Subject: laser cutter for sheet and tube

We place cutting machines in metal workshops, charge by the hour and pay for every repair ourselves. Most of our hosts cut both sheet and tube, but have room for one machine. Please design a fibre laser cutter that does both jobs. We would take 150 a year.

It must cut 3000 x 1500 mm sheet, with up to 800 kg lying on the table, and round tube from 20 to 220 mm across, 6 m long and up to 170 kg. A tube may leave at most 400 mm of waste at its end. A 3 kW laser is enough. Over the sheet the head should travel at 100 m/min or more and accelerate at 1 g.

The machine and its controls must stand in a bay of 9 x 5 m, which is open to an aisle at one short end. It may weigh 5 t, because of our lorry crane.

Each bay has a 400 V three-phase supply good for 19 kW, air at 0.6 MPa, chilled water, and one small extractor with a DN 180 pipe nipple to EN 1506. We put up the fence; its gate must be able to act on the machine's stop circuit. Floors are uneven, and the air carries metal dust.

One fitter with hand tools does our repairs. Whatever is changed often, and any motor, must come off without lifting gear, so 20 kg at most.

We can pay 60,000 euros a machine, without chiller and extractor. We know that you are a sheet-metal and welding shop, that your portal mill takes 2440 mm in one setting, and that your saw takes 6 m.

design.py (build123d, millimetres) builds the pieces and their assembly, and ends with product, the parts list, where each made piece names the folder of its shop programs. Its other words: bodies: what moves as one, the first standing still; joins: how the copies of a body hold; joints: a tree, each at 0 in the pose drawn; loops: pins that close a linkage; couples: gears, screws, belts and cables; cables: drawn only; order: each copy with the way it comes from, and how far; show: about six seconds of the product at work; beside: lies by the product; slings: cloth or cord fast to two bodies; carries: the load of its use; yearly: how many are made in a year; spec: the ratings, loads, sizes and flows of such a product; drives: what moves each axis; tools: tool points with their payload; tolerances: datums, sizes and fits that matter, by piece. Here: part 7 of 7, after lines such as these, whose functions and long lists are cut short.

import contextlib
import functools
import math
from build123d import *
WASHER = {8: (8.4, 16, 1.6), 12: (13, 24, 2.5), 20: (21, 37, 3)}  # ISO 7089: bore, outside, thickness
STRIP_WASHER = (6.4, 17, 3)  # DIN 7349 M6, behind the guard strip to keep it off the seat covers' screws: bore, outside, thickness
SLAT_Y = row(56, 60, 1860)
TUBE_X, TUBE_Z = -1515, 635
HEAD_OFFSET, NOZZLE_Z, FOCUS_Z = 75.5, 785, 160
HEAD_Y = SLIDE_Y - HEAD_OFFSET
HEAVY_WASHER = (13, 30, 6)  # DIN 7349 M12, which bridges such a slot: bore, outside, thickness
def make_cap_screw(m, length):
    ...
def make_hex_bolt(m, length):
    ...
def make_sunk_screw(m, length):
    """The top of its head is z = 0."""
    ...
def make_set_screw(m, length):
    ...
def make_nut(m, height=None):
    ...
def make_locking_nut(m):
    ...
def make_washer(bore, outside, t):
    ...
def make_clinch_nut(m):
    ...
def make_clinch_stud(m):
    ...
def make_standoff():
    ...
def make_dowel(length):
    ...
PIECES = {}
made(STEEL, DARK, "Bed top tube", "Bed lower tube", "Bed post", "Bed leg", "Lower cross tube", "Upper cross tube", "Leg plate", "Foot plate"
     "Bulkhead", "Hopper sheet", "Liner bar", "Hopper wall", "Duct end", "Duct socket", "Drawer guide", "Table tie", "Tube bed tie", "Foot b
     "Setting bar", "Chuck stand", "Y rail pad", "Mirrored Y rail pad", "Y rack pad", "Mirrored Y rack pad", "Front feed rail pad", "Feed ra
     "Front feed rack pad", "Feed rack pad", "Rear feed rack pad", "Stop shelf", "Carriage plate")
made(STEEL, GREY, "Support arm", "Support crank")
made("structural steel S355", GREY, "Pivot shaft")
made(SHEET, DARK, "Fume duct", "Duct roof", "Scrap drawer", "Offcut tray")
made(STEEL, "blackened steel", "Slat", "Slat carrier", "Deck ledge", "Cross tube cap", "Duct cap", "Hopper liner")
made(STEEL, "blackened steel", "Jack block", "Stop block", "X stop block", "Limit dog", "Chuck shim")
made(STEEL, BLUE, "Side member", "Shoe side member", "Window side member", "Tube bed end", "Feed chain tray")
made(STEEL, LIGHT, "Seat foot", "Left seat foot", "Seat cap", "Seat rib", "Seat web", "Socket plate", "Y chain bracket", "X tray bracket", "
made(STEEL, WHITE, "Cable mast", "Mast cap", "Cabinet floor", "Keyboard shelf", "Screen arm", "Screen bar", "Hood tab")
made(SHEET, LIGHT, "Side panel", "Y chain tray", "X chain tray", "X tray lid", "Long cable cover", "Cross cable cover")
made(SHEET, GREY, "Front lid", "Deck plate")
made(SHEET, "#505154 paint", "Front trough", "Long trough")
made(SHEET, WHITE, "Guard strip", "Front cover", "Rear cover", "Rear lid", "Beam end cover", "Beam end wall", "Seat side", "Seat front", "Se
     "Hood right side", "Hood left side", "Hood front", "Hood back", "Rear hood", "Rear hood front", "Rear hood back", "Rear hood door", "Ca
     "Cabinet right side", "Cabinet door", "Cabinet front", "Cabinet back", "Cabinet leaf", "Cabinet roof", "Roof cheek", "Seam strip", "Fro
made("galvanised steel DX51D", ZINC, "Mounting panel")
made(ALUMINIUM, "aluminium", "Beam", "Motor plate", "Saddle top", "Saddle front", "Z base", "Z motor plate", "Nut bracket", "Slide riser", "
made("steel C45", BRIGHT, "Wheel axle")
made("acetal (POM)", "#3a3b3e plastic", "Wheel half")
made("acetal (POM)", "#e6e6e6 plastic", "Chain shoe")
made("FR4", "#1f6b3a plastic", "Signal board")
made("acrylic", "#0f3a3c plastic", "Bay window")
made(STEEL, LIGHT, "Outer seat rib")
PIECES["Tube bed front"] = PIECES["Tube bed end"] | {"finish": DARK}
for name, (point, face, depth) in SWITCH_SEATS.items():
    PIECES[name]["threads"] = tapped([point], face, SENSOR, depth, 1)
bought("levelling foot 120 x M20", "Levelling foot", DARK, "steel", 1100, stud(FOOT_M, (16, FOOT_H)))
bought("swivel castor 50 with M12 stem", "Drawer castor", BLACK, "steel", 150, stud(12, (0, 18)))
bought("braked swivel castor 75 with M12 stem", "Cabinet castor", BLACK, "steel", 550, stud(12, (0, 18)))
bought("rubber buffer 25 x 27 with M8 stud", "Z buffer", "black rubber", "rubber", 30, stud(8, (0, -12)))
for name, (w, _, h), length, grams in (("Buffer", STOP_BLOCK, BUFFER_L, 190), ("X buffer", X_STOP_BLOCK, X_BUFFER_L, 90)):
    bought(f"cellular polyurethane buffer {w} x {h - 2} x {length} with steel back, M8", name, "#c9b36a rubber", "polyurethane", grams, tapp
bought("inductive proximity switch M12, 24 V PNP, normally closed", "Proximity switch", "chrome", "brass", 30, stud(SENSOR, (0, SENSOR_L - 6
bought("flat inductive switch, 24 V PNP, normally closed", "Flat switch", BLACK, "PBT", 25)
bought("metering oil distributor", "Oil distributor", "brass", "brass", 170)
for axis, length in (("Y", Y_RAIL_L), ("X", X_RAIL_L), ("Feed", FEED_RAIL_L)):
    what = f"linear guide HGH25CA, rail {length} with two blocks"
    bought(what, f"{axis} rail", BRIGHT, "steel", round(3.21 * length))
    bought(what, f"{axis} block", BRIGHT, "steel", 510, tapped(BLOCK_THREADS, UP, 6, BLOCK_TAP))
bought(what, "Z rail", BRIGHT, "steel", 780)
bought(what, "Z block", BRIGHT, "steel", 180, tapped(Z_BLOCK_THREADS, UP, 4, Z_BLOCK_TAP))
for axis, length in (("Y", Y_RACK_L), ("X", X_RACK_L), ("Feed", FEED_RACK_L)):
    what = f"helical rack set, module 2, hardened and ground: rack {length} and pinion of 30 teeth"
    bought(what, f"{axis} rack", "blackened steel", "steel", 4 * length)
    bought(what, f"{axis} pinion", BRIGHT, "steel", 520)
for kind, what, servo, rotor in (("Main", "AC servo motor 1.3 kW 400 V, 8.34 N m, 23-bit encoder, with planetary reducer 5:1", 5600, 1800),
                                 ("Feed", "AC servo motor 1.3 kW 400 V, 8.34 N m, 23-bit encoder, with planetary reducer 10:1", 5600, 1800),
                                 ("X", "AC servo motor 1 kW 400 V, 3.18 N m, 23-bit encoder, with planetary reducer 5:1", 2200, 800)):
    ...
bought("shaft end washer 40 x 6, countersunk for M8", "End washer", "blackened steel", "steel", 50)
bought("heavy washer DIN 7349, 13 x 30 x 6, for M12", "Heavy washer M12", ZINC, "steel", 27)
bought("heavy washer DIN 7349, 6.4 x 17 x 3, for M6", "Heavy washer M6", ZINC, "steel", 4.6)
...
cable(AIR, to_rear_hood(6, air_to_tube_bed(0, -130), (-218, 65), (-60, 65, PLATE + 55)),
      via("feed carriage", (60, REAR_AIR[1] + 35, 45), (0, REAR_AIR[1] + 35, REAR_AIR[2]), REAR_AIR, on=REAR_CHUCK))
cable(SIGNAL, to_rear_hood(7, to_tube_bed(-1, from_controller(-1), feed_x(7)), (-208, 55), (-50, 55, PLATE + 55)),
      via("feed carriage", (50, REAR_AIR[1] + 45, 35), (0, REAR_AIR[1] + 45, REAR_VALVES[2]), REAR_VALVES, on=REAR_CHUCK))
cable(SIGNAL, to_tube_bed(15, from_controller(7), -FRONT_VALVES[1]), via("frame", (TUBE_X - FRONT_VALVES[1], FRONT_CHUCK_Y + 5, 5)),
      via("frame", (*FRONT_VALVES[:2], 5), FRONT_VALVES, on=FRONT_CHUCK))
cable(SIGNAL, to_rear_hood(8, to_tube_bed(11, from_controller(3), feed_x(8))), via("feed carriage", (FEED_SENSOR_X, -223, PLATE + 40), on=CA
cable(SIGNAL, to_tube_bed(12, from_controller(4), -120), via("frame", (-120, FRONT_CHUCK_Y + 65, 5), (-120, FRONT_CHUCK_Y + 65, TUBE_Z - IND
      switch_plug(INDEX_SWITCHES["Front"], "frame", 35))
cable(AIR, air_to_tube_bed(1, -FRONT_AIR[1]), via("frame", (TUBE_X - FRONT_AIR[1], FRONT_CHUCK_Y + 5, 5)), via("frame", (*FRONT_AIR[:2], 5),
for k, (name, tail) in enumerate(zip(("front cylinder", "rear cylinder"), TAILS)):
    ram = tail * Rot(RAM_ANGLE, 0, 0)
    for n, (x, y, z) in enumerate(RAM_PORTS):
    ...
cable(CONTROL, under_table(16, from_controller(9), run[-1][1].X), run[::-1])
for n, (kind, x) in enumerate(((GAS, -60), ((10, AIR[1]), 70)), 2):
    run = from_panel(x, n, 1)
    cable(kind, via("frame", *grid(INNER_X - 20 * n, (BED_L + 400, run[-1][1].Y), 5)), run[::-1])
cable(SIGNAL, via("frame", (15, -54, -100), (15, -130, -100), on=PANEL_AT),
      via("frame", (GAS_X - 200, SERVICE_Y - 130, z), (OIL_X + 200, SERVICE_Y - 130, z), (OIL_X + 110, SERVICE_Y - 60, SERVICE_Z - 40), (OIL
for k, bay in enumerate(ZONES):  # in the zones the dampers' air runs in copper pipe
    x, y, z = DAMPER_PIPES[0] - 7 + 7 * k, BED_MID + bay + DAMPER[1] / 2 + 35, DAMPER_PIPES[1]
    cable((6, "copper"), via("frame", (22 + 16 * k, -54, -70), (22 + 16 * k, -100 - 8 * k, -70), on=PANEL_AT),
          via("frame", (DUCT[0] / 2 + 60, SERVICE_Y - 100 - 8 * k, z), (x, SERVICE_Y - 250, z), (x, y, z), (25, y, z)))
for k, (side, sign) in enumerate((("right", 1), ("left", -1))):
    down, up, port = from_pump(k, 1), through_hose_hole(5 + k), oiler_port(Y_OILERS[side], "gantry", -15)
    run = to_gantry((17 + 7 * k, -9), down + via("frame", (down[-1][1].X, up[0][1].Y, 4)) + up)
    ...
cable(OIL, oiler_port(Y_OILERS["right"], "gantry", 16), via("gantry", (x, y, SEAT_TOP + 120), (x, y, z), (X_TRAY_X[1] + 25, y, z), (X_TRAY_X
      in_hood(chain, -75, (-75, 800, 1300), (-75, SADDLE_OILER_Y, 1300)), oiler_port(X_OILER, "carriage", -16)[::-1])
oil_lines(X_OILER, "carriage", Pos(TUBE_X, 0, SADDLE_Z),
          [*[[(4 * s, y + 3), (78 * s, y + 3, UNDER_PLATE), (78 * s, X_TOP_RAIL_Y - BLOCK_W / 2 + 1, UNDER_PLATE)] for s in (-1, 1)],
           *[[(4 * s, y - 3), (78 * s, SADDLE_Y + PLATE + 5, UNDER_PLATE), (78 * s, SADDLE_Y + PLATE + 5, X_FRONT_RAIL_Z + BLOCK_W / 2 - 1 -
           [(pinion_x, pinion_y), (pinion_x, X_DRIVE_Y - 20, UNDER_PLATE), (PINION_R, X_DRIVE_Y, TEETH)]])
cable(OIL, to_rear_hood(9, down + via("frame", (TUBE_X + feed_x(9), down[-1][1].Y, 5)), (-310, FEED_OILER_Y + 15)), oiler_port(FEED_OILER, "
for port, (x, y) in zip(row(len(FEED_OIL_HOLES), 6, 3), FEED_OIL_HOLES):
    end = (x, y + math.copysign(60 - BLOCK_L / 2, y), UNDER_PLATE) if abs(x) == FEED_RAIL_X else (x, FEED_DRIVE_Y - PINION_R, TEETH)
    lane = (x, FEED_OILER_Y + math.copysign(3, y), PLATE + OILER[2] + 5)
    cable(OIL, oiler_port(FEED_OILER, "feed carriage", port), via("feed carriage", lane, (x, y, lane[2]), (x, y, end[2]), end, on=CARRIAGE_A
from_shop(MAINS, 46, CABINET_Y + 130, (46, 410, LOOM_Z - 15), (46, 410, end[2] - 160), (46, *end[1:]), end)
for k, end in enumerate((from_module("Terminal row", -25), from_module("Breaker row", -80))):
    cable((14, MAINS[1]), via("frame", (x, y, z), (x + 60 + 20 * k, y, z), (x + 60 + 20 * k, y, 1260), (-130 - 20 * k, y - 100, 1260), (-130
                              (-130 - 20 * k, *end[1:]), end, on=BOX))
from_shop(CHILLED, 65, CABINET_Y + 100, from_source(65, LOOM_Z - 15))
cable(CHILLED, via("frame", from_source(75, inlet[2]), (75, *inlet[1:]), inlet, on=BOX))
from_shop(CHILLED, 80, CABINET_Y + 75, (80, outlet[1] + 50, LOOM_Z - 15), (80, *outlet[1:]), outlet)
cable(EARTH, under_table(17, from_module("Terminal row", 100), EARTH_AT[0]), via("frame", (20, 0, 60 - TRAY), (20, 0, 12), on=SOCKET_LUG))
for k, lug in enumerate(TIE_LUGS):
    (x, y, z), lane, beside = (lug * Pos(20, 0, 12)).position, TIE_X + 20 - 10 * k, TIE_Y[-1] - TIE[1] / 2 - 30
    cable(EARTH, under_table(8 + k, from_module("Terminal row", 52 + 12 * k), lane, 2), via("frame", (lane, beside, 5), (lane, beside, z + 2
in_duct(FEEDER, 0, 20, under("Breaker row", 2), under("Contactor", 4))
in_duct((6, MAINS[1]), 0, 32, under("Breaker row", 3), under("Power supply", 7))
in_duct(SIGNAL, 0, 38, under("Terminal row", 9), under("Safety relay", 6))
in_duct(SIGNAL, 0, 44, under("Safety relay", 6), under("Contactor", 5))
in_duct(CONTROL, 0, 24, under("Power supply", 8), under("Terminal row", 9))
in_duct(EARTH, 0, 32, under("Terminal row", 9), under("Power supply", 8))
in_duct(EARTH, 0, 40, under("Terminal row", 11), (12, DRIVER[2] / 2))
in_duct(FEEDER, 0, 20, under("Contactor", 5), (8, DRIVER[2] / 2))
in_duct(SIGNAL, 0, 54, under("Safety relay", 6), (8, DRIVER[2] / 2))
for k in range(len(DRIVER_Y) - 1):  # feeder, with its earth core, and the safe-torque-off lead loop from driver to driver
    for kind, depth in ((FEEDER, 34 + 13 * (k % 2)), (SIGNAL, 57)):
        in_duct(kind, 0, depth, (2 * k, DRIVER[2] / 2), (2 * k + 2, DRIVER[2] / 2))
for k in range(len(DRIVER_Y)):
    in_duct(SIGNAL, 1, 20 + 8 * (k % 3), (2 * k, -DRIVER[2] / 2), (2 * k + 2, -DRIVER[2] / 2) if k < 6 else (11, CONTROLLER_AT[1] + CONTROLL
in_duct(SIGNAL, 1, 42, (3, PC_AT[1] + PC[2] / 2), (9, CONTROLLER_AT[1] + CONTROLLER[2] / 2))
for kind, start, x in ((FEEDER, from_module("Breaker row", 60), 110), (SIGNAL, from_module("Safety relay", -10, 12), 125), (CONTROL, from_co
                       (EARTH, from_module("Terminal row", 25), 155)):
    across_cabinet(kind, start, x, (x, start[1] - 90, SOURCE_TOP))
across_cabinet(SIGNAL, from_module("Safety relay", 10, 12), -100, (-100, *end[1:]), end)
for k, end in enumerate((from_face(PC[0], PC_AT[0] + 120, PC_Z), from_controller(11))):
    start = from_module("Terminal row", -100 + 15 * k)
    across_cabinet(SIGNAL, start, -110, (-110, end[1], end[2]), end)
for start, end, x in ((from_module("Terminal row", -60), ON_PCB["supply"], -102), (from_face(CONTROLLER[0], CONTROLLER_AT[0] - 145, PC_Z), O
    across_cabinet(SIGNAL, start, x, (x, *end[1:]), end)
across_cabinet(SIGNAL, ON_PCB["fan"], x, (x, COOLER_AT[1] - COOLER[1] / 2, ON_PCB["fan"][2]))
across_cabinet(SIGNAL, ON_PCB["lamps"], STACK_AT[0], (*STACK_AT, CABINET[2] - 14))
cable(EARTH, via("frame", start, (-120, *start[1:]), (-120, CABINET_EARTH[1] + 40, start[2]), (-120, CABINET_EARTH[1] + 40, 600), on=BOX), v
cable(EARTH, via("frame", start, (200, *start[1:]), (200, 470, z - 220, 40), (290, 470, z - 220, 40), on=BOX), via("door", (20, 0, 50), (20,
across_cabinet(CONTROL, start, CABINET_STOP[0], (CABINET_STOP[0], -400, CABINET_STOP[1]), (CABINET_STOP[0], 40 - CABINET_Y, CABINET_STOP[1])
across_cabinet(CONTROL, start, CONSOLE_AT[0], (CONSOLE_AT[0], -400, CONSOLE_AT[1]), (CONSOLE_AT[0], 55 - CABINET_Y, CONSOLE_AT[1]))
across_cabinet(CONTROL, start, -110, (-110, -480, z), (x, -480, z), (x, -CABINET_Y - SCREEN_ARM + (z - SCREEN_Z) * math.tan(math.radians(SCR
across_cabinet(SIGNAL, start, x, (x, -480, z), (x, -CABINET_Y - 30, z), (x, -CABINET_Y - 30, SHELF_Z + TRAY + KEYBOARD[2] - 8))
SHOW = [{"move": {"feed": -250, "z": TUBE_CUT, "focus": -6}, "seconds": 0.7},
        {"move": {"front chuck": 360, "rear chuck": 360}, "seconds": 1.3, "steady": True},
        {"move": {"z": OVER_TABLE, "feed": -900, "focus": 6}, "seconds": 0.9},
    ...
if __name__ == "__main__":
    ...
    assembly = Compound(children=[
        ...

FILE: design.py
        *copies("Cap screw M6x45", make_cap_screw(6, 45)),  # Cap screw M6x45
        *copies("Cap screw M8x12", make_cap_screw(8, 12)),  # Cap screw M8x12
        *copies("Cap screw M8x25", make_cap_screw(8, 25)),  # Cap screw M8x25
        *copies("Cap screw M8x30", make_cap_screw(8, 30)),  # Cap screw M8x30
        *copies("Cap screw M8x60", make_cap_screw(8, 60)),  # Cap screw M8x60
        *copies("Cap screw M10x25", make_cap_screw(10, 25)),  # Cap screw M10x25
        *copies("Cap screw M10x30", make_cap_screw(10, 30)),  # Cap screw M10x30
        *copies("Cap screw M10x40", make_cap_screw(10, 40)),  # Cap screw M10x40
        *copies("Cap screw M12x25", make_cap_screw(12, 25)),  # Cap screw M12x25
        *copies("Cap screw M12x35", make_cap_screw(12, 35)),  # Cap screw M12x35
        *copies("Cap screw M12x40", make_cap_screw(12, 40)),  # Cap screw M12x40
        *copies("Clinch nut M4", make_clinch_nut(4)),  # Clinch nut M4
        *copies("Clinch nut M6", make_clinch_nut(6)),  # Clinch nut M6
        *copies("Clinch stud M4", make_clinch_stud(4)),  # Clinch stud M4
        *copies("Clinch stud M6", make_clinch_stud(6)),  # Clinch stud M6
        *copies("Weld stud M6", make_clinch_stud(6)),  # Weld stud M6
        *copies("Dowel 8x24", make_dowel(24)),  # Dowel 8x24
        *copies("Dowel 8x36", make_dowel(36)),  # Dowel 8x36
        *copies("Dowel 8x40", make_dowel(40)),  # Dowel 8x40
        *copies("Hexagon bolt M10x25", make_hex_bolt(10, 25)),  # Hexagon bolt M10x25
        *copies("Hexagon bolt M20x120", make_hex_bolt(20, 120)),  # Hexagon bolt M20x120
        *copies("Locking nut M4", make_locking_nut(4)),  # Locking nut M4
        *copies("Locking nut M12", make_locking_nut(12)),  # Locking nut M12
        *copies("Nut M6", make_nut(6)),  # Nut M6
        *copies("Nut M20", make_nut(20)),  # Nut M20
        *copies("Set screw M6x6", make_set_screw(6, 6)),  # Set screw M6x6
        *copies("Standoff", make_standoff()),  # Standoff
        *copies("Sunk screw M8x20", make_sunk_screw(8, 20)),  # Sunk screw M8x20
        *copies("Thin nut M6", make_nut(6, 3)),  # Thin nut M6
        *copies("Thin nut M12x1", make_nut(12, 6)),  # Thin nut M12x1
        *copies("Washer M8", make_washer(*WASHER[8])),  # Washer M8
        *copies("Washer M12", make_washer(*WASHER[12])),  # Washer M12
        *copies("Washer M20", make_washer(*WASHER[20])),  # Washer M20
        *copies("Heavy washer M12", make_washer(*HEAVY_WASHER)),  # Heavy washer M12
        *copies("Heavy washer M6", make_washer(*STRIP_WASHER)),  # Heavy washer M6
    ])

product = {
    "name": "Sheet and tube fibre laser cutter",
    "yearly": 150,
    "pieces": PIECES,
    "bodies": BODIES,
    "joins": JOINS,
    "joints": JOINTS,
    "loops": LOOPS,
    "couples": COUPLES,
    "slings": SLINGS,
    "drives": DRIVES,
    "tools": [{"on": "Nozzle-1", "at": [TUBE_X, HEAD_Y, NOZZLE_Z], "payload_kg": 3.5}],
    # Supply: 400 V three-phase with N and PE, 40 A, by the 22 mm mains cable to the terminal row, from there to the main switch and on to the breaker row.
    # Earth: the mains' PE core lands on the row's earth terminals; from them a 10 mm2 wire goes to laser source, power supply and drivers, and to a lug each on
    # the cabinet's floor and door, the socket plate, the table, the tube bed and the Z slide; the motors are earthed by their power cables.
    # 400 V, 25 A, in 4 mm2 throughout: breaker, contactor, seven servo drivers (13 A together, 17 A peak each). 400 V, 25 A, 4 mm2: breaker, laser source (10 kW).
    # 24 V, 20 A: 6 A breaker, power supply, terminal row. There a 6 A fuse guards each 0.75 mm2 lead: to the PC and screen, to the motion controller and height controller,
    # to the safety relay, and to the signal board, whose 2 A fuse feeds the cooler's fan and the stack light, and which switches the lamps.
    # Drivers 1 to 4: looms to sockets 1 to 4, then a power and an encoder cable each to the right Y, left Y, X and Z servo; the Z brake is on
    # driver 4's brake output, in the power cable. Drivers 5 to 7: power and encoder cables along the floor to the feed, rear chuck and front chuck servo.
    # Motion controller: EtherCAT to the drivers and the PC; socket 5 to the two Y, the X and the two Z switches; socket 6 to the focus motor and height sensor;
    # floor cables to the feed and index switches, the cylinders' sensors, the chucks' valves, and the gas panel, which passes 24 V on to the oil pump.
    # The encoders are absolute: from them the controller keeps the head off slats and front chuck, and drops each support before the carriage comes.
    # Both stop buttons go to the safety relay. At once it opens the laser's interlock and has the controller brake all axes (the gantry stands in 0.12 s);
    # after 0.5 s it sets the drivers' safe torque off and drops the contactor, and the Z brake closes. Without power the drivers short their motors.
    "cables": CABLES,
    "order": ORDER,
    "beside": BESIDE,
    "carries": [{"on": [f"Slat-{k + 1}" for k in range(len(SLAT_Y))], "newtons": 7850}, {"on": stock, "newtons": 700}],  # 800 kg of sheet; tube up to 170 kg
    "tolerances": {"together": [["Beam", "Seat cap"], ["Z base", "Saddle front"]]},
    "show": SHOW,
    "spec": {"grams": 4140000, "volts": 400, "watts": 19000},  # the mass is an estimate, with 100 kg of tube
}
